**Self-driving floor cleaner for commercial buildings**

**Who needs it**
- Cleaning contractors in shopping centres, stations and warehouses can't staff night shifts. They want one machine that sweeps, scrubs and dries hard floors by itself.
- We build 200 a year and sell through dealers, whose fitters service it with hand tools and parts they can order.

**Work**
- Clean at least 1,750 m² an hour, and sweep at least 750 mm wide.
- Carry 52 L of clean water, recover as much dirty water, and hold 15 kg of sweepings.
- Scrub for 6 h on a charge, at a mean draw of 850 W.
- Press the scrubbing brushes down with at least 350 N on level floor.
- Keep scrubbing and drying over dips of 10 mm and humps of 20 mm.
- Climb 7° ramps between areas, fully loaded.

**Size and mass**
- At most 1,600 mm long and 1,250 mm high; must pass a 1,000 mm opening.
- At most 330 kg empty.

**Dock (existing)**
- Two charging bars, one above the other with 34 mm between their centres, centred 592 mm above the floor on the machine's centre line at the tail.
- Water coupling 240 mm to the right, 602 mm high.
- Dirty water drains into a gully under the machine, with nobody present.

**Safety and care**
- Indoor use on wet floors, among the public. IEC 63327 applies.
- An emergency stop halts everything that moves. A dead machine holds on the ramp, yet staff can release it and push it away.
- Scrubbing brushes and drying tool come off without tools.

**Cost**
- Works cost at most €12,000; tooling at most €60,000 in total.

---

**What a night shift asks for**

Six hours at 850 W is 5,100 Wh. A lead-acid battery at about 35 Wh/kg would weigh 146 kg. Lithium iron phosphate at 25.6 V and 200 Ah stores 5,120 Wh in 42 kg. My mass budget with it is 285 kg; with lead it would be 389 kg, over the limit of 330. So lithium it is, though it leaves no reserve.

Two other cases size the machine. Loaded with 52 kg of water and 15 kg of sweepings it weighs 352 kg, and it must climb 7°. And 1,750 m² an hour over a 500 mm scrubbed path needs 0.97 m/s.

**Four tools in one length**

Litter must be gone before the floor gets wet. From the nose rearward I place two side brushes, a castor under the battery, a litter hopper, a sweeping roller between the drive wheels, the scrub deck, and a curved squeegee.

One 500 mm scrub disc would do the width, but it is 250 mm longer than two discs of 250 side by side. The machine measures 1,438 mm from brush edge to trailing wheels, so the single disc would make it 1,688. Two discs win. They leave 2 mm between them at the centre, which the bristles must close as they splay.

The side brushes, 420 mm across and 222 off centre, span 864 mm. They lean 8° forward so that the front edge works and throws litter inward to the 360 mm roller. The roller flings it forward over a rubber lip and up a ramp into the hopper. The lip is fixed to the chassis, so it stays at the floor while the roller is let down for wear.

**Keeping the tools on the floor**

Every tool must lift 50 mm for travel and float at work. Swinging parallel arms are cheap, but three lifts stand within 213 mm, at 1,022, 1,140 and 1,235 from the nose, and there is no length for arms between them. I use a vertical unit instead: a self-locking actuator moves a yoke, and the tool hangs in the yoke on two 16 mm rods that run in ball bushes. Four nearly identical units serve all tools, which keeps cost and dealers' stock down.

Only the scrub deck needs more than its weight, estimated at 167 N. Two springs of 3 mm wire give 70,000 × 3⁴ / (8 × 29³ × 10) = 2.9 N/mm each. The yoke works 15 mm low, which compresses them 41 mm: 2 × 119 + 167 = 405 N. From there the deck can fall 15 mm and rise 25.

At the top of that rise it presses about 550 N. With friction of 0.3, 165 N drags at the floor. The bush rows are 43 mm apart, so the lower ones take 165 × 340 / 43 / 2 = 650 N each, against 774 N rated. On level floor each disc needs 0.3 × 202 N × 0.108 m = 6.5 N m, and its gearmotor gives 8. At the top of a hump it asks 8.9 for a moment, within the motor's peak of 20.

The squeegee swings ±10° and rolls ±3° with the floor. Its blades span 784 mm, 141 more than the discs on each side. The front blade has the flatter curve, so the blades meet at their tips and the air enters through the front one's notches.

**Driving with no room for a gearbox**

On the ramp, 421 N of slope and about 69 N of rolling resistance act on two 250 mm wheels: 490 × 0.125 / 2 = 31 N m each. The roller housing leaves 65 mm to each chassis wall, and its belt uses that on one side. A gearmotor like those on the side brushes is 170 mm long. So each wheel is a hub motor of 35 N m, 65 at peak, on a fixed hollow axle that carries the leads. At 83 rpm it makes 1.09 m/s. Steering is by wheel speed, with the castor trailing.

Each hub holds a 50 N m brake that closes without power; the ramp asks 26 N m. A spring-return key switch on the left side opens both from a standby supply for as long as it is held, up to half an hour, so a dead machine can be pushed.

**Water, air and litter**

Two tanks sit side by side over the wheels, so the load doesn't shift fore and aft as water passes from one to the other. Each tank holds 52 L besides its pipes. The vacuum motor can pull 12 kPa, or 2.6 kN on a tank's long side, so grooves stiffen the walls and also take the hold-down straps. How far the HDPE still bends inward is to be worked out. A float ball shuts off the air when the dirty tank is full. A motorised valve drains it, and the clean tank fills through the tail coupling.

**Shapes that 200 a year can pay for**

An injection mould for a hood 1,275 mm long would take more than the whole tooling sum. I vacuum form it from 4 mm ABS, which asks for 1° of draft and one open side. The tanks are rotationally moulded in HDPE, with 6 mm walls and every opening cut afterwards.

The chassis is mostly laser-cut mild steel, 3 to 10 mm, welded and powder coated: flat plates and simple folds need no tools. The scrub deck and squeegee frame live in dirty water, so they are stainless. Wheel covers, stator carriers and brush hubs are turned aluminium. Blades and skirts are cut from rubber sheet on steel-rule dies. Only the camera pods and corner sensor brackets are injection moulded, 400 of each a year from small moulds. Motors, actuators, bearings, valves and sensors are bought.

**Cables past moving things**

Power for the wheels and rear tools runs in ducts outside the chassis walls; signals to the tail and hood, and the dock's charging cable, run on the deck beside the tanks. Cables hang slack to the motors that ride on the lifts, and those to the hood bow 50 mm along its hinge. The stop button opens a safety relay, which drops a contactor: every motor, lift, pump and valve loses its supply and the brakes close. The same happens when the hopper, which covers the roller, is out.

**Building it and getting back in**

The chassis is welded and coated, then takes castor and wheels. Pump, valves and vacuum motor screw up from below, so they can be changed with the tanks in place. The lift units are built on a bench with the frames and motors they carry, and go up under the deck. Battery, filter, electrics and tanks follow from above, then nose, tail, hood and side panels. Hopper, brushes, discs and squeegee come last.

The hood opens 58° on two 100 N gas struts. Open, they hold 2 × 100 × 0.236 = 47 N m, against an estimated 15 from the hood. Discs pull off their magnets by hand, and the squeegee leaves by two star knobs and the wing screw of its hose clamp.

**Check against the brief**

- Area: to be tested. 1.09 m/s × 0.502 m = 1,970 m²/h without a break, 220 above the target, but overlaps and turns come off that. If they take more than 11%, the wheels must turn faster or the discs be wider.
- Sweeping width: to be tested. The brushes span 864 mm, but their lean holds the outermost bristles 29 mm off the floor. Pressed down 10 mm, they touch over about 760. Should they sweep less than 750, they must stand farther apart.
- Water: met on level floor, 52 L in each tank; on the ramp full tanks spill, as said there. Filled to 864 mm above the floor the bare shells hold that, but the pipes inside take about 0.4 L of it in the clean tank and 0.9 in the dirty one. So the clean tank overflows 4 mm higher and the dirty tank's float shuts 8 mm higher: at 0.13 L a millimetre that adds 0.5 and 1.0 L. Only about 0.1 L is to spare, less than moulded tanks vary, so the first ones are to be measured and both levels raised if they hold too little. The dirty tank's inlet pipe ends 8 mm above its water. At 1 L/min a fill lasts 52 min, so a shift needs several dock visits.
- Sweepings: not shown, even for dense grit. At an assumed 1.6 kg/L, 15 kg fills 9.4 of the 9.7 L that the ramp retains; at 1.5 it needs 10. A trial with grit must show whether the ramp has to be higher. The hopper encloses 30 L, but loose litter above the ramp's edge can fall back out. Does the 15 kg mean grit, or must lighter litter reach it too?
- Six hours at 850 W: missed. 5,120 Wh last 6.02 h with a new battery run flat; an aged one will miss it. At a friction of 0.3 and the motors' 240 rpm the discs would take 2 × 6.5 N m × 25.1 rad/s = 326 W at their shafts, nearly all of the 330 W budgeted for them, so motor losses would push the draw above 850 W. The controller therefore holds them at 180 rpm: 2 × 6.5 × 18.85 = 245 W, or 327 W drawn at an estimated efficiency of 75%. A larger, heavier battery, still to be sized, must cover ageing. Its well is only 36 mm longer than the present battery, so room for it is still to be found. Sweeping at the same time draws an estimated 1,100 W and gives 4.6 h.
- Brush force: met on level floor, 405 N against 350. In a 10 mm dip it falls to about 347 N.
- Dips of 10 mm: met for deck and squeegee, which fall 15 and rise 25. Humps of 20 mm: missed. The tools ride over one, but while the drive wheels stand on it the machine tips about its castor and lifts the deck 30 mm and the squeegee 40, more than they can fall. Both must fall that far and still rise 25, with longer rods, strokes and springs; brush force and headroom are to be worked out. Side brushes and roller can't drop into a dip; only their bristles reach.
- Ramp: torque met as drawn, 31 of 35 N m with tools raised. With 45 kg more it is 490 × 397 / 352 × 0.125 / 2 = 34.5 N m, so it must be checked again at the final mass. Grip on a wet ramp is to be tested. At the ramp's foot the side brushes and the squeegee, raised 50 mm, still touch (498 and 461 × tan 7° = 61 and 57 mm) and must float up. Carrying full tanks up: missed. The overflow and the dirty tank's inlet stand 1,192 − 990 = 202 mm behind the tanks' middle, where the water rises 202 × tan 7° = 25 mm. So a full clean tank spills 25 × 0.13, about 3 L, and a full dirty one (25 − 8) × 0.13, about 2 L, back through the squeegee, and someone could slip. Both pipes must move to the middle of the tanks' length, where the level hardly changes; room for them under the deck is still to be found.
- Size: met, 1,438 mm long (about 1,450 with splayed bristles) of 1,600, 1,110 high of 1,250, and about 895 wide over splayed bristles for the opening of 1,000.
- Mass: met as drawn, 285 kg by budget; to be weighed. The larger battery and longer lifts may add 45 kg at most.
- Dock: met for the bars, 34 mm apart about a height of 592 on the centre line, and for the coupling, 240 to the right and 602 high. The drain outlet is underneath, 218 mm left of centre and 260 ahead of the tail: does the gully lie there?
- Stop, holding and release: provided for. Released on the ramp a loaded machine pulls with 421 − 69 = 352 N and could run someone down, so the key springs back: whoever holds it walks beside the machine, and when they let go the brakes close. How far it still rolls on the ramp is to be tested, and the release changed if that endangers anyone. On the level the other hand has 69 N to push. IEC 63327 is to be tested.
- Tool-free removal: met for the discs and the squeegee, whose suction hose is held by a clamp with a wing screw; a plain clamp would need a screwdriver.
- Service with hand tools: not shown for the wheels. A hub needs a press, so dealers must get whole wheels; the belt guard leaves about 16 mm to the heads of the right one's axle screws, so changing it is to be tried.
- Works cost and tooling: not costed. The common lifts, formed hood and laser-cut chassis serve them, but all parts, labour and moulds must be priced against €12,000 and €60,000 before release.

One more weak spot is tight turns: by estimate the squeegee misses part of the wet track below a radius of 0.47 m, so routes overlap there. Someone could slip there first, so before such a turn the controller shuts the water and lifts the discs. Once they are clear of the floor the machine runs another 0.4 m straight on, since the squeegee's back trails their front edge by 1,383 − 1,015 = 368 mm.

The model below doesn't have the larger battery, the longer lifts and the moved tank pipes yet. Its release waits for all three.

design.py (build123d, millimetres) builds the pieces and their assembly, and ends with product, the parts list, where each made piece names the folder of its shop programs. Its other words: bodies: what moves as one, the first standing still; joins: how the copies of a body hold; joints: a tree, each at 0 in the pose drawn; stops: copies that meet at the end of a range; loops: pins that close a linkage; couples: gears, screws, belts and cables; rolls: how it runs on the floor; springs: their two ends; cables: drawn only; order: each copy with the way it comes from, and how far; show: about six seconds of the product at work; along: threaded on before the wire is fixed; carries: the load of its use; yearly: how many are made in a year; spec: the ratings, loads, sizes and flows of such a product; drives: what moves each axis; tools: tool points with their payload. Part 1 of 5:

FILE: design.py
"""Driverless sweeper-scrubber. x runs rearward from the nose, y to the robot's right, z up from the floor."""

import functools
import math
from bisect import bisect

from build123d import *


def sin(degrees):
    return math.sin(math.radians(degrees))


def cos(degrees):
    return math.cos(math.radians(degrees))


def tan(degrees):
    return math.tan(math.radians(degrees))


UP = (Align.CENTER, Align.CENTER, Align.MIN)
DOWN = (Align.CENTER, Align.CENTER, Align.MAX)
SIDES = (-1, 1)  # left, right
PITCH = {3: 0.5, 4: 0.7, 5: 0.8, 6: 1, 8: 1.25, 10: 1.5}
CLEAR = {3: 3.4, 4: 4.5, 5: 5.5, 6: 6.6, 8: 9, 10: 11}  # clearance holes, ISO 273 medium

# ---- Body outline
BODY_L, BODY_W = 1275, 685
HALF_W = BODY_W / 2
NOSE_FLAT, NOSE_BOW_R, NOSE_BOW, NOSE_R = 115, 1000, 5, 150  # half the flat front; the bow beside it and its angle; the corner
TAIL_R = 50
PANEL_T = 2
GAP = 1  # between neighbouring panels
SEAM_LOW, SEAM_HIGH = 480, 687  # the hood's seam round the nose and along the sides
SEAM_RISE = (212, 448, 150, 200)  # where its slope starts and ends, and the two radii

# ---- Hood
HOOD_T, HOOD_GAP = 4, 2
HOOD_DRAFT = 1
REST_Y = 90  # the buffers under its nose
CROWN = [(30, 734), (100, 775), (200, 821), (300, 857), (400, 887), (500, 911), (600, 929), (700, 941), (800, 951), (950, 959), (1100, 963), (1230, 962)]  # x, z on the centre line
CROWN_R = 1800  # across
HOOD_ROWS = [  # way round the outline from the nose's middle, shoulder height, x and y of the crown's edge, blend there
    (0, 532, 52, 0, 34), (110, 533, 55, 85, 34), (200, 542, 63, 148, 36), (250, 560, 73, 180, 38), (295, 588, 92, 206, 40), (335, 626, 118, 226, 42),
    (380, 672, 156, 241, 42), (425, 706, 200, 251, 40), (515, 756, 280, 261, 36), (680, 806, 425, 271, 30), (900, 843, 625, 278, 24), (1170, 859, 885, 280, 20),
    (1400, 862, 1095, 280, 18), (1501, 862, 1182, 280, 18), (1521, 862, 1196, 277, 18), (1540, 862, 1208, 269, 18), (1560, 862, 1215, 257, 18),
    (1580, 862, 1218, 243, 18), (1720, 862, 1218, 128, 18), (1872, 862, 1218, 0, 18)]
SHOULDER_BLEND, SHOULDER_HOLLOW = 10, (0.6, 0.43)  # the band above the shoulder is hollow toward this share of its run and rise
LAMP_X, LAMP_Z, LAMP_W, LAMP_H, LAMP_LEAN = 35, 645, 100, 68, 13
CAMERA_Z, CAMERA_D = 514, 20
STOP_X, STOP_D = 1168, 22  # IEC 60947-5-1, 22 mm
BEACON_X, BEACON_Y, BEACON_D = 1162, 208, 84

# ---- Turret and cap
TURRET_T, TURRET_EDGE = 3, 6  # its wall, and the radius of its edges
TURRET_FRONT, TURRET_REAR, TURRET_REAR_W = 682, 1108, 440
TURRET_SPREAD, TURRET_LEAN, TURRET_R = 12.5, 22, 75  # its sides in plan and upright; front corners
TURRET_FOOT, TURRET_KNEE, TURRET_TOP = 924, 946, 1043
TURRET_SLOPE = (955, 966, 140)  # x where the top starts to fall, height at the rear, radius between
TRAY_X, TRAY_W, TRAY_Z, TRAY_R = (937, 1082), (205, 319), 934, 10
CAP_REAR, CAP_TOP, CAP_DOME_R, CAP_STEP, CAP_LEAN = 926, 1090, 420, 4.5, 15
LIDAR_X, LIDAR_HOLE, LIDAR_SCREWS = 775, 50, (48, 36)
CAP_SCREWS = [(x, 0) for x in (825, 890)]
TRAY_DRAIN = (1062, 57, 20)  # x, y and hole

# ---- Panels and what they carry
NOSE_END, TAIL_START = 300, 1106  # the two upright seams
NOSE_LOW, NOSE_STEP_X, CHEEK_LOW = 152, (165, 195), 143
SILL_X, SILL_LOW, HEEL_LOW, TAIL_LOW = 353, 79, 126, 200
TAIL_ARCH_W, TAIL_ARCH_TOP = (440, 250), 290  # at its foot and its top
ARCH_GAP = 8
CUP_D, CUP_H, CUP_T = 20, 7.5, 2  # the sunk panel screws
POST_X, SCREW_Z = (509, 783), 523
NOSE_SCREWS = [(NOSE_END - 25, z) for z in (212, 500)]
TAIL_SCREWS = [(TAIL_START + 28, z) for z in (248, SCREW_Z)]
SIDE_SCREWS = [*((2 * NOSE_END - x, z) for x, z in NOSE_SCREWS), *((2 * TAIL_START - x, z) for x, z in TAIL_SCREWS), *((x, SCREW_Z) for x in POST_X)]
SILL_SCREWS = [(x, 146) for x in POST_X]
HATCH_X, HATCH_Z = (524, 770), (72, 362)
PULL_W, PULL_H, PULL_Z, PULL_SCREWS = 84, 32, 223, 94
WEEP_X, WEEP_Z, WEEP_D = (41, 65), 84, 4  # the hatch's drain holes, from its middle
FLAP_X, FLAP_Z, FLAP_HINGE_Z, FLAP_OPEN = (547, 708), (540, 634), 537, 178
LATCH_W, LATCH_H, LATCH_Z, LATCH_TRAVEL = 36, 54, 602, 7
STRIP_Z, STRIP_H, STRIP_RUN = 401, 22, (220, 396)  # the light strips; from and to along the outline
EYE_Z, EYE_OUT = 423, 14  # the nose's dome lidar; how far its body stands out
EYE_D, EYE_H, EYE_DOME, EYE_PCD = 56, 32, 50, 44
SONAR_Y, SONAR_Z, SONAR_D = 34, 347, 14
POD_X, POD_Z, POD_LEAN, POD_SIZE, POD_SCREWS = 1160, 598, 20, (40, 144, 28), 61
DEPTH_CAMERA, POD_T, HORN_T = (24, 102, 22), 2.5, 3
HORN_REACH, HORN_D, HORN_W, HORN_Z, HORN_H, HORN_SCREWS = 85, 78, 66, 549, 37, 22  # the corner lidars' brackets, from the corner's centre; the screws' angle
HINGE_Y, HINGE_W, HINGE_LEAF, HINGE_T, HINGE_OUT, HINGE_HOLES = 241, 48, 36, 4, 8, (14, 23)
HINGE_BAR, HINGE_BAR_EDGE = (560, 50, 5), 4  # behind both leaves, and its distance from the seam
CONTACT_Z, CONTACT_PITCH, CONTACT_SIZE, CONTACT_SCREWS = 592, 34, (98, 18, 34), 60
FILL_Y, FILL_Z, FILL_D = 240, 602, 20
TAIL_CAMERA_Z, TAIL_SONAR_Z, BUTTON_Y, BUTTON_Z, BUTTON_D = 660, 521, -162, 558, 16
CAMERA_BEZEL, SONAR_BEZEL, BEZEL_T = (54, 36, 5), (40, 18, 8.5), 1.5  # on the tail: width, height and corner
BEACON_FOOT, BEACON_Z, BEACON_H, BEACON_PCD = 106, 966, 62, 95

# ---- Chassis
DECK_Z, DECK_T, DECK_X = 460, 6, (70, 1268)
DECK_LOW = DECK_Z - DECK_T
WALL_Y, WALL_T = 258, 6  # the outer face of the two long walls
WALL_IN = WALL_Y - WALL_T
FRAME_Y, FRAME_T = HALF_W - PANEL_T - CUP_H, 6
FRAME_IN = FRAME_Y - FRAME_T
BULKHEAD_X, BULKHEAD_T = (283, 517, 774), 3
DUCT_Y, DUCT_Z, DUCT = (WALL_Y + FRAME_IN) / 2, 408, (50, 72, 16)  # the cable ways outside the walls: middle, size and corner
DUCT_SLOT, DUCT_SLOTS = (170, 50, 20), [(400, s * DUCT_Y) for s in SIDES]  # in the deck, to the ducts
NOSE_SLOT, NOSE_SLOTS = (110, 36, 16), [(190, s * 262) for s in SIDES]  # in the deck, to the nose
TRIM_T, TRIM_LIP = 1.5, 4  # the rubber that lines them
FLOOR_Z, FLOOR_T, FLOOR_FRONT = 155, 10, 335
CASTOR_X, CASTOR_D, CASTOR_W, CASTOR_TRAIL, CASTOR_HOLES = 430, 125, 37, 38, (80, 60)
BATTERY_X, BATTERY_SIZE, BATTERY_SCREWS = 408, (195, 450, 255), (90, 474)
BATTERY_PORTS, PORT_Z, PORT_OUT = {"minus": (-44, 24), "plus": (2, 24), "socket": (30, 16), "dock": (54, 16)}, 240, 4  # shrouded sockets in its left end: x and diameter; height
SERVICE_Y, SERVICE_Z, ISOLATOR_X, RELEASE_X, SOCKET_X, SOCKET_D = -280, 585, 588, 636, 674, 28
ISOLATOR_STUDS, ISOLATOR_BACK = 34, 58
STRUT_FOOT, STRUT_TOP, STRUT_SEAT, STRUT_EYE_T, STRUT_PLATE_T = (762, 668), (1048, 718), 319, 10, 3
STRUT_PLATE, STRUT_PLATE_Z = (220, 76), 733
STRUT_L, STRUT_TUBE = 485, 242  # gas spring 8/18, stroke 200

# ---- Drive wheels; heights are measured outward from the chassis wall
WHEEL_X, WHEEL_D, WHEEL_W, WHEEL_OUT = 922, 250, 76, 90
WHEEL_Z = WHEEL_D / 2
RIM_D, RIM_BORE, RIM_Z = 214, 182, (21, 81)
COVER_PCD, COVER_SCREWS, COVER_DISC = 196, 8, 172
AXLE_D, AXLE_BORE, AXLE_PILOT, AXLE_FLANGE, AXLE_PCD = 25, 12, 30, 80, 58
INNER_BEARING, OUTER_BEARING = (20, 52, 15), (71, 47, 12)  # height, outside and width: 6205 and 6005
GRIP, WHEEL_GRIP = 0.01, 0.015  # on the radius of a bearing's seat, N7; the wheel's seats stay tight to 68 deg C, and retaining compound holds the rings above that
COVER_FACE, SEAL_W, BORE_CLIP = 11.5, 6, (55, 2.15)  # the inner cover's outside; the groove for a circlip DIN 472
CARRIER_D, CARRIER_Z, CARRIER_END, LEAD_Z, LEAD_D = 120, (38, 51), 69, 44.5, 10
STATOR_D, STATOR_Z = 167, (35, 67)
BRAKE_D, BRAKE_BORE, BRAKE_H, BRAKE_PCD, READER_R = 112, 62, 20, 88, 47
ARMATURE_T, BRAKE_SHIM = 7.2, 0.5  # the shims are picked in steps of 0.1 for an air gap of 0.3, gauged from the rim's face
AXLE_KEY = (8, 7, 25, 53)  # DIN 6885 A: width, height, length; its middle

# ---- Lift unit, four alike; heights with the tool just on the floor
LIFT_BASE, BRIDGE_Z = 156, 176  # the tops of the plates that the rods stand on; the roller's clears the raised scrub deck
FLOAT, YOKE_SIZE, YOKE_BORE, POST_D = 40, (40, 124, 16), 20.5, 24
YOKE_LOW = LIFT_BASE + FLOAT
YOKE_PIN, YOKE_TOP = YOKE_LOW + YOKE_SIZE[2] / 2, YOKE_LOW + YOKE_SIZE[2]
LIFT_ROD_Y, LIFT_ROD_D, ROD_TOP, ROD_GROOVE, ROD_CHROME = 46, 16, 389, (15.2, 1.1), 0.025
CAGE_L, CAGE_IN, CAGE_T, CAGE_Z, CAGE_SCREWS, CAGE_SLOT = 64, 77, 6, 316, (40, 206), 36
BUSH_D, BUSH_L, BUSH_FLANGE, BUSH_PCD = 28, 37, (48, 6), 38  # flanged ball bush LMF16
ACTUATOR_Z, ACTUATOR_OFF, ACTUATOR_TUBE, EYE_W, LUG_T = 434, 38, 165, 20, 6  # its top bolt; its motor beside the tube
STROKE, LIFT_TRAVEL = 80, 50  # 180 between its pins when closed; the 30 below the floor are for dips and for wear
LIFT_X = {"brush": 245, "roller": 1022, "deck": 1140, "squeegee": 1235}
SINK = 15  # at work the yokes of deck and squeegee stand so much lower, and these tools can fall 15 and rise 25
FIRM_SPRING = (3, 32, 10, 146)  # wire, outside, active coils, free length: with its own weight the deck presses 400 N at SINK, 450 N at 23
SWING_SPRING = (1.5, 12, 26, 57)

# ---- Side brushes and scrub discs
BRUSH_X, BRUSH_Y, BRUSH_TILT = 178, 222, 8
BRUSH_D, BRUSH_TOP_D, BRUSH_H = 420, 196, 79
BRUSH_PLATE = 17  # the back plate of a brush or disc
BRUSH_Z = BRUSH_D / 2 * sin(BRUSH_TILT)
HUB_D, HUB_T, HUB_H, HUB_PCD = 150, 6, 29, 120
SHAFT_D, SHAFT_NECK, GEAR_PILOT, GEAR_PCD = 16, 11, 50, 66  # the gearmotors' outputs
BEAM_T, BEAM_X, BEAM_W = 5, (110, 275), 542
DISC_X, DISC_Y, DISC_D, DISC_H = LIFT_X["deck"], 126, 250, 36
SCRUB_Z, SCRUB_T = DISC_H + HUB_H + SHAFT_NECK, 4  # the scrub deck's top
SCRUB_FRONT, SCRUB_SIDE, SCRUB_FRONT_W, SCRUB_SIDE_X, SCRUB_HEM = 1007, 262, 362, (1072, 1204), 36
NOZZLE_Y = DISC_Y + 72
DISC_HUB_D, DISC_HUB_T, DISC_BORE, DRIVE_PCD, DRIVE_PIN, MAGNET, DISC_RING = 110, 8, 40, 88, (8, 16), (15, 3), (110, 66, 2)
DRIVE_PIN_SEAT = 7.98  # an undersize dowel reamer, for pins ISO 2338 m6
SKIRT_T, SKIRT_H, SKIRT_LOW, SKIRT_SCREW_Z, STRIP_T, STRIP_W = 3, 52, 2, 45, 2, 18

# ---- Main roller, as lowered
ROLLER_X, ROLLER_D, ROLLER_L, ROLLER_HEX = 890, 180, 360, 17
ROLLER_Z = ROLLER_D / 2
SHELL_SCREWS, SHELL_SEAT = [(22, s * 120) for s in SIDES], 12  # the screws that join the two half shells of its brush
CHEEK_Y, CHEEK_T = ROLLER_L / 2 + 3, 4
SHROUD_T, SHROUD_FRONT, SHROUD_TOP, SHROUD_REAR, SHROUD_FLANGE, CHEEK_FOOT = 4, 780, 196, 986, 258, 35
LIP_ANGLE, LIP_OFF, LIP_UP, LIP_REACH = 56, 93, 38, 76  # its slope, its distance from the roller's axis, its screws above that point, its length under them
HOUSING_D, HOUSING_PCD, JOURNAL_D = 45, 58, 15
BELT_PITCH, BELT_W, BELT_TEETH, MOTOR_TEETH, ROLLER_TEETH, BELT_SPAN = 5, 15, 105, 16, 60, 163.74  # HTD 5M
PULLEY_Y, PULLEY_L, PULLEY_HUB = CHEEK_Y + CHEEK_T + 12, 28, 8
ROLLER_KEY = (5, 5, 20)  # DIN 6885 A
MOTOR_PILOT, MOTOR_PCD = 40, 60
GUARD_T, GUARD_W, GUARD_H, GUARD_Y, GUARD_SCREWS = 1.5, 108, 42, (-54, 196), (134, 60, 0, 50)

# ---- Hopper and dust filter
HOPPER_T, HOPPER_X, HOPPER_Z, HOPPER_ENDS, HOPPER_MOUTH = 1.5, (540, 755), (80, 350), (-312, 232), 250
END_TOP, COVER_W, RAMP_ANGLE, RAMP_TOP = 346, 80, 50, 190  # the roller throws over the ramp, which keeps 10 L of grit in
MOUTH_Y, MOUTH_Z, FELT_W = CHEEK_Y, (81, 215), 12  # the window in the rear bulkhead, and the felt round it
RAIL_W, RAIL_H, RAIL_T, RAIL_Y = 10, 15, 3, (-322, 250)
RAIL_LOW = HOPPER_Z[1] - RAIL_T - 0.2
FILTER_X, FILTER_SIZE, FILTER_FLANGE, FILTER_SCREWS = 626, (168, 376, 80), (204, 440, 6), (150, 412)
LID_T, FAN_INLET, FAN_PCD = 6, 110, 196
INTERLOCK_AT, INTERLOCK_D, INTERLOCK_L = (717, 300), 12, 50
INTERLOCK_FACE = HOPPER_ENDS[1] + HOPPER_T + 2 - WALL_Y  # 2 off the hopper's end; its nuts set it

# ---- Squeegee
SQUEEGEE_REAR, SQUEEGEE_R, SQUEEGEE_ARC, SQUEEGEE_Z = 1383, 680, 35.3, 62  # its back, radius and half angle; the beam's top
SQUEEGEE_CENTRE = SQUEEGEE_REAR - SQUEEGEE_R
STRAP_T, STRAP_W, BLADE_T, RIB_T, TOP_T, THROAT, RIB_LOW = 1.5, 24, 4, 4, 8, 29, 24
RIB_TOP = SQUEEGEE_Z - TOP_T
REAR_RIB_R = SQUEEGEE_R - STRAP_T - BLADE_T - RIB_T  # inner radii
FRONT_RIB_R = 915  # a flatter curve: the blades meet at their tips, so all the air comes through the front one's notches
FRONT_SHIFT = REAR_RIB_R - THROAT - RIB_T - FRONT_RIB_R  # its centre, from the rear one's
FRONT_ARC, FRONT_RIB_ARC, REAR_RIB_ARC = 25.2, 22.2, 31.2  # half angles; the ribs end where they meet
THROAT_R = REAR_RIB_R - THROAT / 2
REAR_SCREWS, FRONT_SCREWS, BLADE_SCREW_Z = (-29, -22, -8, 8, 22, 29), (-20.5, -13.5, -4.5, 4.5, 13.5, 20.5), 40
KNOB_Y, TIP_ANGLE, TIP_D, TRAIL_X, TRAIL_Y, TRAIL_D, FORK_W, FORK_T, TONGUE_T = 126, 32.5, 90, 1384, 212, 48, 30, 3, 6
BLADE_BEND = 3  # the blades lie over by this much before the trailing wheels touch; the forks' slots set it
TRAIL_Z = TRAIL_D / 2 + BLADE_BEND
HOSE_D = 38
ARM_T, ARM_Z, ARM_DROP_X, ARM_W, SWING = 6, 142, 1309, 130, 10  # further round, the squeegee would meet the scrub discs
CARRIAGE_T, PIVOT_D, PIVOT_L, PIVOT_SEAT = 6, 20, 32, 8
ROLL_Z, ROLL, ROLL_STOP_Y, ROLL_STOP_D = 94, 3, 48, 18  # the squeegee rolls with the floor until a screw's head meets the rim of its hole
PEG, ANCHOR, PEG_D, BOSS_D = (40, 50), (0, 120), 8, 16  # the centring springs' ends, from the pivot; the stops under the pegs

# ---- Tanks and plumbing
TANK_X, TANK_Y, TANK_SIZE, TANK_R, TANK_T = 990, 150, (505, 290, 432), 32, 6
TANK_END_R = 22
PAD_T, PAD_Y = 6, 98
TANK_Z = DECK_Z + PAD_T - 1  # the straps squeeze the pads
TANK_TOP = TANK_Z + TANK_SIZE[2]
TIE_X, TIE_W, TIE_T, TIE_SINK, TIE_R = (912, 1136), 30, 1.5, (16, 10, 1.5), 24  # the straps; their grooves' depth in sides, roof and floor, and corners
TIE_LUG, TIE_GAP = (16, 20), 10  # width and height of a strap's lug, and what the screw can draw it down
TIE_SCREW_Y = TANK_Y + TANK_SIZE[1] / 2 - TIE_SINK[0] + TIE_T + TIE_LUG[0] / 2
MOUTH_X, MOUTH_D, GAUGE_AT = 1024, 150, (1192, 110)
VACUUM_AT, SUCTION_AT, DRAIN_AT, OUTLET_AT, OVERFLOW_AT = (856, -105), (1192, -190), (1015, -205), (985, 195), (1192, 190)
PUMP_AT, VALVE_AT, FOOT_T = (832, 150), (1075, 150), 6
OUTLET_D, DRAIN_BORE, SEAL_WALL, SQUEEZE, FILL_PIPE = 25, 32, 4, 0.7, 16
STANDPIPE_Z, RISER_L, SUCTION_Z, OVERFLOW_Z = (448, 911), 480, 400, 388  # both tanks hold 52 L besides their pipes: the one overflows at 868, the other's float shuts at 872 and its riser ends above that
FLOAT_OFF, FLOAT_NECK, FLOAT_SEAT, BALL_D, BALL_RISE = 66, 54, 3, 44, 30  # the shut-off's cage, ahead of the standpipe; its seat, under the tank's top

# ---- Electrics
BOX_X, BOX_SIZE, BOX_T, BASE_T, BOX_SCREWS = 300, (410, 420, 110), 1.5, 5, (350, 446)
BOX_Z = DECK_Z + BASE_T
GASKET_T, GASKET_SET = 2, 1.6  # free and squeezed
ANTENNA_AT, ANTENNA_D, ANTENNA_H = (200, 150), 80, 16  # the router's, on the box's cover: above the steel panels and under the plastic hood
ARCH, ENTRY_SCREWS, ENTRY_Z = (300, 92, 12), 200, (534, 547)  # the cable entries in the box's two sides, and their rows
ENTRIES = {  # the cables that leave the box on each side: x, row and diameter
    -1: {"sonar": (168, 0, 4), "nose lidar": (180, 1, 5), "strip": (195, 0, 4), "depth camera": (205, 1, 4), "corner lidar": (217, 1, 5), "tail camera": (229, 1, 4), "brush": (232, 0, 6),
         "top lidar": (242, 1, 5), "hood camera": (254, 1, 4), "disc": (324, 0, 7), "wheel": (337, 0, 10), "vacuum": (350, 0, 7), "minus": (364, 0, 10), "plus": (380, 0, 10),
         "drain valve": (394, 1, 4), "level": (404, 1, 4), "blower": (414, 1, 6), "blower CAN": (424, 1, 4), "pilot": (433, 1, 4), "release key": (442, 1, 4)},
    1: {"sonar": (168, 0, 4), "strip": (195, 0, 4), "brush lift": (203, 0, 5), "brush": (232, 0, 6), "tail sonar": (244, 0, 4), "button": (254, 0, 5), "depth camera": (255, 1, 4),
        "corner lidar": (267, 1, 5), "headlamp": (275, 0, 4), "beacon": (285, 0, 4), "disc": (324, 0, 7), "wheel": (337, 0, 10), "roller": (350, 0, 7), "roller lift": (365, 0, 5),
        "deck lift": (375, 0, 5), "squeegee lift": (385, 0, 5), "pump": (395, 0, 5), "water valve": (405, 0, 4), "level": (415, 0, 4), "stop": (425, 1, 5), "interlock": (435, 1, 4)}}
BOARD_AT, BOARD_SIZE, BOARD_HOLES, BOARD_T, BOARD_LIFT = (176, 105), (120, 170), (108, 158), 1.6, 10
PLUG_X, PLUG_PITCH = 46, 13  # the board's two rows of plugs
PLUG_ROWS = {1: ["CAN", "computer", "supply", "contactor", "drain valve", "water valve", "pump", "squeegee lift", "deck lift", "roller lift", "brush lift"],
             -1: ["left sonar", "left strip", "dirty level", "relay", "button", "tail sonar", "clean level", "beacon", "headlamp", "right sonar", "right strip"]}
UNIT_FOOT = 4
UNITS = {  # length, width, height, and the places of the copies
    "Computer": ((110, 165, 62), [(176, -115)]),
    "Motor driver": ((106, 72, 36), [(322, y) for y in (-160, -78, 78, 160)]),
    "Brake release": ((106, 64, 44), [(322, 0)]),
    "Contactor": ((60, 56, 68), [(447, -170)]),
    "Fuse block": ((60, 100, 42), [(447, -82)]),
    "Safety relay": ((60, 30, 80), [(447, 42)]),
    "Converter": ((60, 64, 32), [(447, 99)]),
    "Router": ((60, 60, 28), [(447, 170)])}


# ================================================================ Sketch and feature helpers
def ring(d, count, start=0):
    """Evenly spaced places on a circle."""
    return [(d / 2 * cos(start + 360 * k / count), d / 2 * sin(start + 360 * k / count)) for k in range(count)]


def grid(dx, dy, x=0, y=0):
    """The four corners of a rectangle about x, y."""
    return [(x + i * dx / 2, y + j * dy / 2) for i in SIDES for j in SIDES]


def outline(*corners):
    """A face through corners (x, y) or (x, y, radius)."""
    with BuildSketch(mode=Mode.PRIVATE) as shape:
        Polygon(*[c[:2] for c in corners], align=None)
        for x, y, *radius in corners:
            if radius and radius[0]:
                fillet(shape.vertices().sort_by_distance((x, y, 0))[0], radius[0])
    face = shape.sketch.face()
    return face if face.normal_at().Z > 0 else -face


def window(x0, y0, x1, y1, radius=0):
    return outline((x0, y0, radius), (x1, y0, radius), (x1, y1, radius), (x0, y1, radius))


def discs(d, places):
    """Round faces for a sketch."""
    return [Face(Wire.make_circle(d / 2, Plane((x, y, 0)))) for x, y in places]


def bent(thickness, radius, *path):
    """The section of a strip folded along path, with that inside radius; the metal lies left of the path."""
    ways = [(Vector(b) - Vector(a)).normalized() for a, b in zip(path, path[1:])]
    lefts = [Vector(-w.Y, w.X) for w in ways]
    near, far = [path[0]], [tuple(Vector(path[0]) + lefts[0] * thickness)[:2]]
    for corner, a, b in zip(path[1:], lefts, lefts[1:]):
        turns_left = a.cross(b).Z > 0
        near.append((*corner, radius + thickness * turns_left))
        far.append((*tuple(Vector(corner) + (a + b) * (thickness / (1 + a.dot(b))))[:2], radius + thickness * (not turns_left)))
    return outline(*near, path[-1], tuple(Vector(path[-1]) + lefts[-1] * thickness)[:2], *far[::-1])


def smooth(table, x):
    """The value at x on a curve through the rows (x, value) that never overshoots them."""
    k = min(max(bisect([row[0] for row in table], x) - 1, 0), len(table) - 2)
    rates = [(b[1] - a[1]) / (b[0] - a[0]) for a, b in zip(table, table[1:])]
    slopes = [rates[0], *(2 * p * q / (p + q) if p * q > 0 else 0 for p, q in zip(rates, rates[1:])), rates[-1]]
    (x0, a), (x1, b) = table[k], table[k + 1]
    t, h = (x - x0) / (x1 - x0), x1 - x0
    return (1 + 2 * t) * (1 - t) ** 2 * a + t * (1 - t) ** 2 * h * slopes[k] + t * t * (3 - 2 * t) * b + t * t * (t - 1) * h * slopes[k + 1]


def bezier(a, b, c, t):
    return a * (1 - t) ** 2 + b * (2 * t * (1 - t)) + c * t**2


def facing(origin, way, x_dir=None):
    """A place whose z points that way."""
    return Plane(origin, x_dir=x_dir, z_dir=way).location


def spots(places, z=0, flip=False):
    """Places for the points (x, y) at a height, looking up or down."""
    return [Location((x, y, z), (180 * flip, 0, 0)) for x, y in places]


def turned(*profile):
    """A solid of revolution about z through the corners (r, z) or (r, z, radius)."""
    with BuildPart(mode=Mode.PRIVATE) as part:
        with BuildSketch(Plane.XZ):
            add(outline(*profile))
        revolve(axis=Axis.Z)
    return part.part


def tube(outer, inner, length, start=0):
    return turned((inner / 2, start), (outer / 2, start), (outer / 2, start + length), (inner / 2, start + length))


def plate(thickness, face, *cut_outs):
    """A flat piece on z = 0: its outline less its holes and windows."""
    with BuildPart(mode=Mode.PRIVATE) as part:
        with BuildSketch():
            add(face)
            for cut_out in cut_outs:
                add(cut_out, mode=Mode.SUBTRACT)
        extrude(amount=thickness)
    return part.part


def row(count, span, y=0, x=0):
    """Evenly spaced places along x."""
    return [(x + span * (k / (count - 1) - 0.5), y) for k in range(count)]


# ================================================================ Hole patterns and frames that the sizes give
def upright(y, x=0):
    """The place of a plate that is drawn as seen from the left and reaches from y toward -y."""
    return Location((x, y, 0), (90, 0, 0))


def across(x, y=0):
    """The place of a plate that is drawn as seen from behind and reaches from x rearward."""
    return facing((x, y, 0), (1, 0, 0), (0, 1, 0))


def sideways(x, y, z, way=1):
    """A left and a right place, z outward (or inward)."""
    return [facing((x, s * y, z), (0, s * way, 0), (1, 0, 0)) for s in SIDES]


def on(frames, places=((0, 0),), z=0, flip=False):
    """The places on each of the frames."""
    return [frame * spot for frame in frames for spot in spots(places, z, flip)]


def about(centre, places):
    return [(centre[0] + x, centre[1] + y) for x, y in places]


def hood_wall(z):
    """The y of the inside of the hood's side wall."""
    return HALF_W - (z - SEAM_HIGH) * tan(HOOD_DRAFT) - HOOD_T


HINGE_AT = (BODY_L + HINGE_OUT, 0, SEAM_HIGH + HOOD_GAP / 2)
HOOD_LEAVES = [facing((HINGE_AT[0], s * HINGE_Y, HINGE_AT[2]), (cos(HOOD_DRAFT), 0, sin(HOOD_DRAFT)), (0, 1, 0)) for s in SIDES]
TAIL_LEAVES = [facing((HINGE_AT[0], s * HINGE_Y, HINGE_AT[2]), (1, 0, 0), (0, -1, 0)) for s in SIDES]
LEAF_HOLES = row(2, 2 * HINGE_HOLES[0], HINGE_HOLES[1])
HOOD_CAMERA = facing(((CAMERA_Z - SEAM_LOW) * tan(HOOD_DRAFT), 0, CAMERA_Z), (-cos(HOOD_DRAFT), 0, sin(HOOD_DRAFT)), (0, 1, 0))
BEACON_SCREWS = ring(BEACON_PCD, 3, 90)
EYE_HOLES = ring(EYE_PCD, 3, 90)
HORN_HOLES = [(-HORN_SCREWS, CLEAR[4]), (0, 12), (HORN_SCREWS, CLEAR[4])]  # angle and diameter
HORNS = [Location((BODY_L - TAIL_R, s * (HALF_W - TAIL_R), HORN_Z), (0, 0, s * 45)) for s in SIDES]

AXLE_HOLES, BRAKE_HOLES, COVER_HOLES = ring(AXLE_PCD, 4, 45), ring(BRAKE_PCD, 3), ring(COVER_PCD, COVER_SCREWS)
READER_HOLES = row(2, 24, READER_R)
ROD_HOLES, FLANGE_HOLES = [(0, s * LIFT_ROD_Y) for s in SIDES], ring(BUSH_PCD, 4, 45)
BUSH_HOLES = [p for centre in ROD_HOLES for p in about(centre, FLANGE_HOLES)]
HUB_HOLES, GEAR_HOLES = ring(HUB_PCD, 3, 60), ring(GEAR_PCD, 4, 45)
DRIVE_HOLES, MAGNET_HOLES = ring(DRIVE_PCD, 3), ring(DRIVE_PCD, 3, 60)
HOUSING_HOLES, MOTOR_HOLES, FAN_HOLES = ring(HOUSING_PCD, 3, 90), ring(MOTOR_PCD, 4, 45), ring(FAN_PCD, 4, 45)
LONG_SKIRT, SHORT_SKIRT = (SCRUB_FRONT_W, row(4, 300)), (SCRUB_SIDE_X[1] - SCRUB_SIDE_X[0], row(2, 90))  # length and screws
SCRUB_SKIRTS = [(facing((SCRUB_FRONT, 0, SKIRT_SCREW_Z), (-1, 0, 0), (0, -1, 0)), *LONG_SKIRT),
                *((facing((sum(SCRUB_SIDE_X) / 2, s * SCRUB_SIDE, SKIRT_SCREW_Z), (0, s, 0), (-s, 0, 0)), *SHORT_SKIRT) for s in SIDES)]
LIP_SEAT = facing((0, 0, 0), (-sin(LIP_ANGLE), 0, -cos(LIP_ANGLE)), (0, -1, 0)) * Location((0, LIP_UP, LIP_OFF + SHROUD_T))  # from the roller's axis
KNOB_HOLES = [(math.sqrt(THROAT_R**2 - KNOB_Y**2), s * KNOB_Y) for s in SIDES]
TIP_HOLES = [(THROAT_R * cos(TIP_ANGLE), s * THROAT_R * sin(TIP_ANGLE)) for s in SIDES]
PEG_HOLES, ANCHOR_HOLES = ([(x, s * y) for s in SIDES] for x, y in (PEG, ANCHOR))
HOPPER_L = HOPPER_ENDS[1] + HOPPER_T + HALF_W - PANEL_T

CAGE_HOLES = [p for x in LIFT_X.values() for p in grid(*CAGE_SCREWS, x)]
VACUUM_FEET, PUMP_FEET, VALVE_FEET, DRAIN_FEET = grid(120, 120), grid(84, 140), ring(68, 2, 30), ring(84, 2, 135)
VACUUM_HOLES, PUMP_HOLES = about(VACUUM_AT, VACUUM_FEET), about(PUMP_AT, PUMP_FEET)
VALVE_HOLES = about(VALVE_AT, VALVE_FEET) + about(OUTLET_AT, VALVE_FEET) + about(DRAIN_AT, DRAIN_FEET)
FLOAT_AT = (VACUUM_AT[0] - FLOAT_OFF, VACUUM_AT[1])
FILTER_HOLES, TIE_HOLES = grid(*FILTER_SCREWS, FILTER_X), [(x, s * TIE_SCREW_Y) for x in TIE_X for s in SIDES]
COVER_FOOT_HOLES, BOX_DECK_HOLES = grid(*BOX_SCREWS, BOX_X), [(x, s * BOX_SCREWS[1] / 2) for x in (165, 296) for s in SIDES]
ENTRY_HOLES = grid(ENTRY_SCREWS, BOX_SCREWS[1], BOX_X)
UNIT_HOLES = [p for size, places in UNITS.values() for x, y in places for p in row(2, size[0] - 12, y, x)]
PLUGS = {name: (s * PLUG_X, (k - (len(names) - 1) / 2) * PLUG_PITCH) for s, names in PLUG_ROWS.items() for k, name in enumerate(names)}
BOARD_POSTS = grid(*BOARD_HOLES, *BOARD_AT)


# ================================================================ Hood, turret and cap
@functools.cache
def plan(inset=0):
    """The body seen from above."""
    bow_y = NOSE_FLAT + NOSE_BOW_R * tan(NOSE_BOW / 2)
    half = [(inset, bow_y - inset * tan(NOSE_BOW / 2), NOSE_BOW_R - inset),
            ((HALF_W - bow_y) * tan(NOSE_BOW) + inset * tan(45 - NOSE_BOW / 2), HALF_W - inset, NOSE_R - inset),
            (BODY_L - inset, HALF_W - inset, TAIL_R - inset)]
    return outline(*half, *[(x, -y, r) for x, y, r in half[::-1]])


@functools.cache
def half_outline():
    """The body's right side, from the middle of the nose to the middle of the tail."""
    way = Wire([e for e in (plan() & window(-1, 0, BODY_L + 1, BODY_W)).edges() if e.center().Y > 1])
    return way if way.position_at(0).X < 1 else Wire([e.reversed() for e in way.order_edges()[::-1]])


def on_outline(s):
    """The point s along the right side (the left, if negative) and the way out there."""
    way = half_outline()
    share = min(abs(s) / way.length, 1)
    p, t, side = way.position_at(share), way.tangent_at(share), math.copysign(1, s)
    return Vector(p.X, side * p.Y), Vector(-t.Y, side * t.X)


def crown(x, y):
    return smooth(CROWN, x) - y * y / (2 * CROWN_R)


def on_crown(x, y):
    """The place on the hood's top, z square to it."""
    return facing((x, y, crown(x, y)), (crown(x - 0.5, y) - crown(x + 0.5, y), y / CROWN_R, 1))


def hood_profile(s):
    """The hood's skin above the point s of the outline, in five bands: wall, shoulder, hollow, edge and crown."""
    shoulder_z, edge_x, edge_y, blend = (smooth([(row[0], row[k]) for row in HOOD_ROWS], s) for k in (1, 2, 3, 4))
    p, out = on_outline(s)
    flush = smooth([(-1, SEAM_LOW), (SEAM_RISE[0] - 60, SEAM_LOW), (SEAM_RISE[1] + 60, SEAM_HIGH), (BODY_L + 1, SEAM_HIGH)], p.X)
    foot, shoulder = (p + out * (flush - z) * tan(HOOD_DRAFT) + Vector(0, 0, z) for z in (SEAM_LOW - 20, shoulder_z))
    edge, middle = Vector(edge_x, edge_y, crown(edge_x, edge_y)), Vector((TURRET_FRONT + TURRET_REAR) / 2, 0)
    rise = edge - shoulder
    hollow = shoulder + Vector(rise.X * SHOULDER_HOLLOW[0], rise.Y * SHOULDER_HOLLOW[0], rise.Z * SHOULDER_HOLLOW[1])
    a, b = (shoulder + (q - shoulder).normalized() * SHOULDER_BLEND for q in (foot, hollow))
    c = edge + (hollow - edge).normalized() * blend
    inward = Vector(edge_x, edge_y) - middle
    start = 1 - blend / inward.length
    top = [middle + inward * (start + (0.15 - start) * k / 8) for k in range(9)]
    top = [Vector(q.X, q.Y, crown(q.X, q.Y)) for q in top]
    return [[foot + (a - foot) * k / 4 for k in range(5)], *([bezier(*q, k / 4) for k in range(5)] for q in ((a, shoulder, b), (b, hollow, c), (c, edge, top[0]))), top]


@functools.cache
def hood_net():
    """Points and normals of the hood's right half, station by station."""
    length = half_outline().length
    stations = [*range(0, 180, 45), *range(180, 460, 20), *range(460, 1440, 70), *range(1440, 1480, 20), *range(1480, 1610, 10), 1610, 1630, 1670, 1730, 1800, length]
    net = []
    for s in stations:
        bands, behind, ahead = (hood_profile(min(max(s + d, 0), length)) for d in (0, -1, 1))
        line, behind, ahead = ([q[0][0], *(p for band in q for p in band[1:])] for q in (bands, behind, ahead))
        ways = [(b - a).normalized() for a, b in zip(line, line[1:])]
        spans = [(b - a).length for a, b in zip(line, line[1:])]
        ups = [ways[0], *(a * m + b * n for a, b, n, m in zip(ways, ways[1:], spans, spans[1:])), ways[-1]]
        rounds = [b - a if 0 < s < length else Vector(0, (b - a).Y) for a, b in zip(behind, ahead)]
        net.append([(p, up.cross(along).normalized()) for p, up, along in zip(line, ups, rounds)])
    return stations, net


@functools.cache
def hood_body(wall=0):
    """The hood as a solid; with wall, the room inside it."""
    stations, net = hood_net()
    length = stations[-1]
    marks = [length - s for s in stations[::-1]] + [length + s for s in stations[1:]]

    def loop(k, level=None):
        right = [row[k][0] - row[k][1] * wall for row in net]
        right = [Vector(p.X, p.Y, p.Z if level is None else level) for p in right]
        return Wire([Edge.make_spline(right[::-1] + [Vector(p.X, -p.Y, p.Z) for p in right[1:-1]], periodic=True, parameters=marks)])

    last = len(net[0]) - 1
    loops = [loop(0, SEAM_LOW - 20 - wall / 4), *(loop(k) for k in range(1, last + 1))]
    lid = Wire.make_circle(20, Plane(((TURRET_FRONT + TURRET_REAR) / 2, 0, crown((TURRET_FRONT + TURRET_REAR) / 2, 0) - wall)))
    faces = [f for a, b in ((0, 4), (4, 8), (8, 12), (12, 16), (16, last)) for f in Shell.make_loft(loops[a:b + 1]).faces()]
    return Solid(Shell([Face(loops[0]), *faces, *Shell.make_loft([loops[-1], lid], ruled=True).faces(), Face(lid)])).fix()


def below_seam(rise=0):
    """All that lies under the hood's seam, seen from the side."""
    start, end, low_r, high_r = SEAM_RISE
    slant = rise * tan(math.degrees(math.atan2(SEAM_HIGH - SEAM_LOW, end - start)) / 2)
    return outline((-20, 0), (-20, SEAM_LOW + rise), (start - slant, SEAM_LOW + rise, low_r - rise), (end - slant, SEAM_HIGH + rise, high_r + rise),
                   (BODY_L + 20, SEAM_HIGH + rise), (BODY_L + 20, 0))


def turret_plan(inset=0, rear=TURRET_REAR, rear_r=0):
    """The turret's foot seen from above, drawn in at the front and the sides."""
    half = lambda x: TURRET_REAR_W / 2 - (TURRET_REAR - x) * tan(TURRET_SPREAD) - inset / cos(TURRET_SPREAD)
    front = TURRET_FRONT + inset
    return outline((front, -half(front), TURRET_R - inset), (rear, -half(rear), rear_r), (rear, half(rear), rear_r), (front, half(front), TURRET_R - inset))


def turret_opening():
    return turret_plan(-0.25, TURRET_REAR - 0.2, TURRET_EDGE - 1)


def hood_holes():
    """The round holes, each as its place on the skin and its diameter."""
    hinge = [(p * Location((x, HINGE_HOLES[1], -HINGE_OUT)), CLEAR[5]) for p in HOOD_LEAVES for x in (-HINGE_HOLES[0], HINGE_HOLES[0])]
    return [(HOOD_CAMERA, CAMERA_D + 0.2), (on_crown(STOP_X, 0), STOP_D + 0.5), (on_crown(BEACON_X, BEACON_Y), 16), *hinge]


def make_hood():
    with BuildPart() as hood:
        add(hood_body())
        add(hood_body(HOOD_T), mode=Mode.SUBTRACT)
        with BuildSketch(Plane.XZ):
            add(below_seam(HOOD_GAP))
        extrude(amount=BODY_W, both=True, mode=Mode.SUBTRACT)
        with BuildSketch(Plane.XY.offset(TURRET_FOOT - 20)):
            add(turret_opening())
        extrude(amount=100, mode=Mode.SUBTRACT)
        with BuildSketch(Plane.YZ.offset(-10)):
            with Locations((0, LAMP_Z)):
                Ellipse(LAMP_W / 2, LAMP_H / 2)
        extrude(amount=80, mode=Mode.SUBTRACT)
        for place, d in hood_holes():
            with Locations(place * Location((0, 0, -HOOD_T / 2), (0, 0, 10))):
                Cylinder(d / 2, HOOD_T + 10, mode=Mode.SUBTRACT)
    return hood.part


def corners_of(solid):
    """Its edges above the foot at which two faces meet at 35 degrees or more."""
    foot, found = solid.bounding_box().min.Z + 1, {}
    for face in solid.faces():
        for edge in face.edges():
            found.setdefault(edge, []).append(face.normal_at(edge.position_at(0.5)))
    return [edge for edge, normals in found.items() if edge.position_at(0.5).Z > foot and normals[0].get_angle(normals[-1]) >= 35]


def turret_body(wall=0):
    """The turret as a solid; with wall, the room inside it."""
    (fall, rear_z, fall_r), (x0, x1), (w0, w1) = TURRET_SLOPE, TRAY_X, TRAY_W
    slope, low = math.degrees(math.atan2(TURRET_TOP - rear_z, TURRET_REAR - fall)), TURRET_FOOT - 10
    with BuildPart(mode=Mode.PRIVATE) as body:
        for z, inset in ((low, wall - 0.6), (TURRET_KNEE - wall * tan(TURRET_LEAN / 2), wall), (TURRET_TOP + 1, wall / cos(TURRET_LEAN) + (TURRET_TOP + 1 - TURRET_KNEE) * tan(TURRET_LEAN))):
            with BuildSketch(Plane.XY.offset(z)):
                add(turret_plan(inset, TURRET_REAR + 10))
        loft(ruled=True)
        with BuildSketch(Plane.XZ):
            add(outline((TURRET_FRONT - 10, low), (TURRET_FRONT - 10, TURRET_TOP - wall), (fall - wall * tan(slope / 2), TURRET_TOP - wall, fall_r - wall),
                        (TURRET_REAR - wall - 0.6, rear_z - wall * tan(45 - slope / 2)), (TURRET_REAR - wall + 0.4, low)))
        extrude(amount=TURRET_REAR_W, both=True, mode=Mode.INTERSECT)
        fillet(corners_of(body.part), TURRET_EDGE - wall)
        with BuildPart(mode=Mode.SUBTRACT) as tray:
            with BuildSketch(Plane.XY.offset(TRAY_Z - wall)):
                half = [(x0 - wall, w0 / 2 + 0.7 * wall), (x1 + wall, w1 / 2 + 1.5 * wall)]
                add(outline(*[(x, -y, TRAY_R + wall) for x, y in half], *[(x, y, TRAY_R + wall) for x, y in half[::-1]]))
            extrude(amount=TURRET_TOP - TRAY_Z + 10, taper=-3)
            fillet(tray.edges().group_by(Axis.Z)[0], TURRET_T + wall)
        fillet(corners_of(body.part), TURRET_EDGE - wall)
    return body.part


def turret_holes():
    screws = [((x, y, TURRET_TOP), CLEAR[3]) for x, y in grid(*LIDAR_SCREWS, LIDAR_X)]
    screws += [((x, y, TURRET_TOP), CLEAR[4]) for x, y in CAP_SCREWS]
    return [*screws, ((LIDAR_X, 0, TURRET_TOP), 16), ((*TRAY_DRAIN[:2], TRAY_Z), TRAY_DRAIN[2])]


def make_turret():
    with BuildPart() as turret:
        add(turret_body())
        add(turret_body(TURRET_T), mode=Mode.SUBTRACT)
        split(bisect_by=Plane.XY.offset(TURRET_FOOT))
        for (x, y, z), d in turret_holes():
            with Locations((x, y, z)):
                Cylinder(d / 2, 3 * TURRET_T, mode=Mode.SUBTRACT)
    return turret.part


def cap_body(wall=0):
    """The cap as a solid; with wall, the room inside it."""
    with BuildPart(mode=Mode.PRIVATE) as body:
        for z in (TURRET_TOP - 10, CAP_TOP):
            with BuildSketch(Plane.XY.offset(z)):
                inset = wall / cos(CAP_LEAN) + (z - TURRET_TOP) * tan(CAP_LEAN)
                add(turret_plan(CAP_STEP + (TURRET_TOP - TURRET_KNEE) * tan(TURRET_LEAN) + inset, CAP_REAR - inset, 25 - inset))
        loft(ruled=True)
        with Locations((TURRET_FRONT, 0, CAP_TOP - CAP_DOME_R - 1)):
            Cylinder(CAP_DOME_R - wall, 2 * TURRET_REAR_W, rotation=(0, 90, 0), mode=Mode.INTERSECT)
        fillet(corners_of(body.part), TURRET_EDGE - wall)
    return body.part


def make_cap():
    with BuildPart() as cap:
        add(cap_body())
        add(cap_body(TURRET_T), mode=Mode.SUBTRACT)
        split(bisect_by=Plane.XY.offset(TURRET_TOP))
        with Locations((LIDAR_X, 0, CAP_TOP)):
            Cylinder(LIDAR_HOLE / 2, 30, mode=Mode.SUBTRACT)
    return cap.part


def make_cap_post():
    """Bonded under the cap, it takes a tapping screw from inside the turret."""
    top = CAP_TOP - 1 - TURRET_T - 0.1 - TURRET_TOP
    return turned((1.7, 0), (8, 0), (8, top), (0, top), (0, 17), (1.7, 16))


def make_beacon_base():
    """Stands the beacon upright on the sloping crown; z = 0 is its top."""
    with BuildPart() as base:
        Cylinder(BEACON_FOOT / 2, 30, align=DOWN)
        with Locations((-BEACON_X, -BEACON_Y, -BEACON_Z)):
            add(hood_body(), mode=Mode.SUBTRACT)
        Cylinder(BEACON_D / 2 - 6, 60, mode=Mode.SUBTRACT)
        with Locations(*BEACON_SCREWS):
            Cylinder(1.1, 9, align=DOWN, mode=Mode.SUBTRACT)
    return base.part


def make_hinge_bar():
    """Stiffens the edge of the tail and of the hood from hinge to hinge."""
    (length, width, thickness), edge = HINGE_BAR, HINGE_BAR_EDGE
    screws = [p for s in SIDES for p in about((s * HINGE_Y, 0), LEAF_HOLES)]
    return plate(thickness, window(-length / 2, edge, length / 2, edge + width, 4), discs(CAMERA_D + 9, [(0, HINGE_AT[2] - TAIL_CAMERA_Z)]), discs(5, screws))  # M5


def make_strut_plate():
    """Bonded inside the hood's wall, it spreads the strut's push"""
    with BuildPart() as plate:
        with BuildSketch():
            RectangleRounded(*STRUT_PLATE, 12)
        extrude(amount=STRUT_PLATE_T)
    return plate.part


def strut_pin(foot, shoulder=0):
    """z = 0 is the outer face of the strut's eye."""
    return turned((0, -foot), (8, -foot), (8, -shoulder), (3.98, -shoulder), (3.98, STRUT_EYE_T + 0.4), (3, STRUT_EYE_T + 0.4), (3, STRUT_EYE_T + 1.2), (3.98, STRUT_EYE_T + 1.2),
                  (3.98, STRUT_EYE_T + 3), (3.5, STRUT_EYE_T + 3.5), (0, STRUT_EYE_T + 3.5))


def make_frame_pin():
    return strut_pin(FRAME_Y - STRUT_SEAT + 3, FRAME_Y - STRUT_SEAT)


def make_hood_pin():
    return strut_pin(round(hood_wall(STRUT_TOP[1] + 8) - STRUT_PLATE_T - STRUT_SEAT, 1))


# ================================================================ Panels
def side_screw_holes(sunk, plain=()):
    return [*discs(CUP_D, sunk), *discs(CLEAR[6], plain)]


def strip_body(height, outer, inner):
    """The room of the right light strip, between two insets of the outline, about z = 0."""
    ends = [on_outline(s) for s in STRIP_RUN]
    (a, out_a), (b, out_b) = ends
    with BuildPart(mode=Mode.PRIVATE) as strip:
        with BuildSketch():
            add(outline(*(tuple(p)[:2] for p in (a - out_a * 30, a + out_a * 90, b + out_b * 150, b - out_b * 30))))
        extrude(amount=height / 2, both=True)
        with Locations(*(facing(p, out, (0, 0, 1)) for p, out in ends)):
            Cylinder(height / 2, 50)
        with BuildSketch():
            add(plan(outer))
            add(plan(inner), mode=Mode.SUBTRACT)
        extrude(amount=height, both=True, mode=Mode.INTERSECT)
    return strip.part


def strip_places():
    return [Location((0, 0, STRIP_Z), (roll, 0, 0)) for roll in (180, 0)]

def make_nose_panel():
    with BuildPart() as panel:
        with BuildSketch():
            add(plan())
            add(plan(PANEL_T), mode=Mode.SUBTRACT)
        extrude(amount=SEAM_HIGH)
        with BuildSketch(Plane.XZ):
            add(outline((-5, NOSE_LOW), (NOSE_STEP_X[0], NOSE_LOW), (NOSE_STEP_X[1], CHEEK_LOW), (NOSE_END - GAP / 2, CHEEK_LOW), (NOSE_END - GAP / 2, SEAM_HIGH), (-5, SEAM_HIGH)))
            add(below_seam(), mode=Mode.INTERSECT)
            add(side_screw_holes(NOSE_SCREWS), mode=Mode.SUBTRACT)
        extrude(amount=BODY_W, both=True, mode=Mode.INTERSECT)
        with BuildSketch(Plane.YZ):
            add(discs(EYE_D + 1, [(0, EYE_Z)]) + discs(SONAR_D + 0.4, [(s * SONAR_Y, SONAR_Z) for s in SIDES]))
        extrude(amount=PANEL_T, mode=Mode.SUBTRACT)
        with Locations(*strip_places()):
            add(strip_body(STRIP_H + 0.6, -2, PANEL_T + 2), mode=Mode.SUBTRACT)
    return panel.part


def side_panel_face():
    front, rear = NOSE_END + GAP / 2, TAIL_START - GAP / 2
    with BuildSketch(mode=Mode.PRIVATE) as face:
        add(outline((front, CHEEK_LOW), (SILL_X, CHEEK_LOW, 10), (SILL_X, SILL_LOW, 3),
                    (WHEEL_X, SILL_LOW), (WHEEL_X, HEEL_LOW), (rear, HEEL_LOW), (rear, SEAM_HIGH + 9), (front, SEAM_HIGH + 9)))
        add(below_seam(), mode=Mode.INTERSECT)
        add(discs(WHEEL_D + 2 * ARCH_GAP, [(WHEEL_X, WHEEL_Z)]) + side_screw_holes(SIDE_SCREWS, SILL_SCREWS), mode=Mode.SUBTRACT)
    return face.sketch


def make_right_panel():
    with BuildPart() as panel:
        with BuildSketch():
            add(side_panel_face())
        extrude(amount=PANEL_T)
    return panel.part


def make_left_panel():
    with BuildPart() as panel:
        with BuildSketch():
            add(side_panel_face())
            add(window(HATCH_X[0] - GAP, 0, HATCH_X[1] + GAP, HATCH_Z[1] + GAP, 11), mode=Mode.SUBTRACT)
            add(window(FLAP_X[0] - GAP, 2 * FLAP_HINGE_Z - FLAP_Z[0], FLAP_X[1] + GAP, FLAP_Z[1] + GAP, 9), mode=Mode.SUBTRACT)
        extrude(amount=PANEL_T)
    return panel.part


def make_tail_panel():
    foot, top = TAIL_ARCH_W
    with BuildPart() as panel:
        with BuildSketch(Plane.XY.offset(TAIL_LOW)):
            add(plan())
            add(plan(PANEL_T), mode=Mode.SUBTRACT)
            add(window(-5, -BODY_W, TAIL_START + GAP / 2, BODY_W), mode=Mode.SUBTRACT)
        extrude(amount=SEAM_HIGH - TAIL_LOW)
        with BuildSketch(Plane.XZ):
            add(side_screw_holes(TAIL_SCREWS) + discs(12, [(POD_X, POD_Z)]))
            add(discs(CLEAR[4], [(POD_X - s * POD_SCREWS * sin(POD_LEAN), POD_Z + s * POD_SCREWS * cos(POD_LEAN)) for s in SIDES]))
        extrude(amount=BODY_W, both=True, mode=Mode.SUBTRACT)
        with BuildSketch(Plane.YZ.offset(BODY_L)):
            add(outline((-foot / 2 - 40, TAIL_LOW - 1), (-foot / 2 - 40, TAIL_LOW), (-foot / 2, TAIL_LOW, 60), (-top / 2, TAIL_ARCH_TOP, 120),
                        (top / 2, TAIL_ARCH_TOP, 120), (foot / 2, TAIL_LOW, 60), (foot / 2 + 40, TAIL_LOW), (foot / 2 + 40, TAIL_LOW - 1)))
            add(discs(CLEAR[5], [(s * HINGE_Y + k * HINGE_HOLES[0], HINGE_AT[2] - HINGE_HOLES[1]) for s in SIDES for k in SIDES]))
            add(discs(CLEAR[5], row(2, CONTACT_SCREWS, CONTACT_Z)) + discs(30, [(0, CONTACT_Z)]))
            for d, place in ((FILL_D, (FILL_Y, FILL_Z)), (CAMERA_D, (0, TAIL_CAMERA_Z)), (SONAR_D, (0, TAIL_SONAR_Z)), (BUTTON_D, (BUTTON_Y, BUTTON_Z))):
                add(discs(d + 0.4, [place]))
        extrude(amount=-2 * PANEL_T, mode=Mode.SUBTRACT)
        for horn in HORNS:
            for angle, d in HORN_HOLES:
                with Locations(horn * horn_hole(angle)):
                    Cylinder(d / 2, 4 * PANEL_T, mode=Mode.SUBTRACT)
    return panel.part


def make_screw_cup():
    """Welded behind a panel's hole, it sinks the screw and stands the panel off the frame."""
    return turned((CLEAR[6] / 2, 0), (CUP_D / 2 + 2.5, 0), (CUP_D / 2 + 2.5, CUP_H), (CUP_D / 2, CUP_H), (CUP_D / 2, CUP_T), (CLEAR[6] / 2, CUP_T))


def make_screw_boss():
    return tube(16, CLEAR[6], CUP_H)


def make_eye_bracket():
    """Carries the nose's lidar."""
    deep, half = EYE_H - EYE_OUT - PANEL_T, EYE_D / 2 + 8
    with BuildPart() as bracket:
        with BuildSketch(Plane.XZ):
            add(bent(PANEL_T, PANEL_T, (-half - 22, 0), (-half, 0), (-half, deep), (half, deep), (half, 0), (half + 22, 0)))
        extrude(amount=EYE_D / 2 + 2, both=True)
        with BuildSketch(Plane.XY.offset(deep)):
            add(discs(CLEAR[4], ring(EYE_PCD, 3, 90)) + discs(14, [(0, 0)]))
        extrude(amount=PANEL_T, mode=Mode.SUBTRACT)
    return bracket.part


def make_flap():
    return plate(PANEL_T, window(FLAP_X[0], FLAP_Z[0], FLAP_X[1], FLAP_Z[1], 8), Pos(sum(FLAP_X) / 2, LATCH_Z) * RectangleRounded(LATCH_W + 0.4, LATCH_H + 0.4, 2))


def make_flap_stop():
    return plate(PANEL_T, RectangleRounded(30, 40, 3))


def pod_body(wall=0):
    """The pod as a solid; with wall, the room inside it."""
    width, length, height = POD_SIZE
    with BuildPart(mode=Mode.PRIVATE) as pod:
        with BuildSketch():
            RectangleRounded(width - 2 * wall, length - 2 * wall, 8 - wall)
        extrude(amount=height - wall, taper=1)
        fillet(pod.edges().group_by(Axis.Z)[-1], 7 - wall)
    return pod.part


def pod_window():
    with BuildPart(mode=Mode.PRIVATE) as opening:
        with BuildSketch(Plane.YZ):
            with Locations((0, DEPTH_CAMERA[2] / 2 + 1)):
                RectangleRounded(DEPTH_CAMERA[1] - 10, 15, 4)
        extrude(amount=-POD_SIZE[0])
        add(pod_body(POD_T), mode=Mode.SUBTRACT)
    return opening.part


def make_pod():
    """Housing of a side depth camera, which looks along -x and lies in a cradle of ribs; z = 0 is the panel."""
    (width, length, height), (deep, long, high) = POD_SIZE, DEPTH_CAMERA
    with BuildPart() as pod:
        for face, low in [(window(-width, s * (long / 2 - 2) - 0.6, width, s * (long / 2 - 2) + 0.6), 6) for s in SIDES] + [(window(-0.6, s * long / 2, 0.6, s * length), 6) for s in SIDES]:
            extrude(face.moved(Location((0, 0, low))), height, taper=-0.5)
        for face in discs(7.6, [(0, s * POD_SCREWS) for s in SIDES]):
            extrude(face, height, taper=-0.5)
        add(pod_body(POD_T), mode=Mode.INTERSECT)
        extrude(window(-deep / 2 - 0.4, -long / 2 - 0.4, deep / 2 + 0.4, long / 2 + 0.4), high + 0.2, taper=0.5, mode=Mode.SUBTRACT)
        add(pod_body() - pod_body(POD_T))
        add(pod_window(), mode=Mode.SUBTRACT)
        for face in discs(3.5, [(0, s * POD_SCREWS) for s in SIDES]):
            extrude(face, height - POD_T, taper=0.5, mode=Mode.SUBTRACT)
    return pod.part


def horn_hole(angle, r=TAIL_R - PANEL_T - 0.17):
    """A place on the inside of the tail's corner, z inward."""
    return facing((r * cos(angle), r * sin(angle), HORN_H / 2), (-cos(angle), -sin(angle), 0))


def horn_body(wall=0):
    """The horn as a solid; with wall, the room inside it."""
    with BuildPart(mode=Mode.PRIVATE) as horn:
        with BuildSketch() as foot:
            add(window(0, wall - HORN_W / 2, HORN_REACH, HORN_W / 2 - wall))
            add(discs(HORN_D - 2 * wall, [(HORN_REACH, 0)]))
            Circle(TAIL_R + wall, mode=Mode.SUBTRACT)
            fillet(foot.vertices().group_by(Axis.X)[0], 1.5)
        extrude(amount=HORN_H - wall, taper=0.6)
    return horn.part


def make_horn(drilled=True):
    """Bracket of a corner lidar, about the corner's centre; it is open below."""
    with BuildPart() as horn:
        add(horn_body())
        add(horn_body(HORN_T), mode=Mode.SUBTRACT)
        with Locations(*spots(about((HORN_REACH, 0), EYE_HOLES), EYE_H)):
            Cone(4, 4.2, HORN_H - HORN_T - EYE_H, align=UP)
            Cone(CLEAR[4] / 2 + 0.05, CLEAR[4] / 2 - 0.05, HORN_H - EYE_H, align=UP, mode=Mode.SUBTRACT)
        for angle, d in HORN_HOLES * drilled:
            with Locations(horn_hole(angle)):
                Cylinder(d / 2, 3 * HORN_T, align=DOWN, mode=Mode.SUBTRACT)
    return horn.part
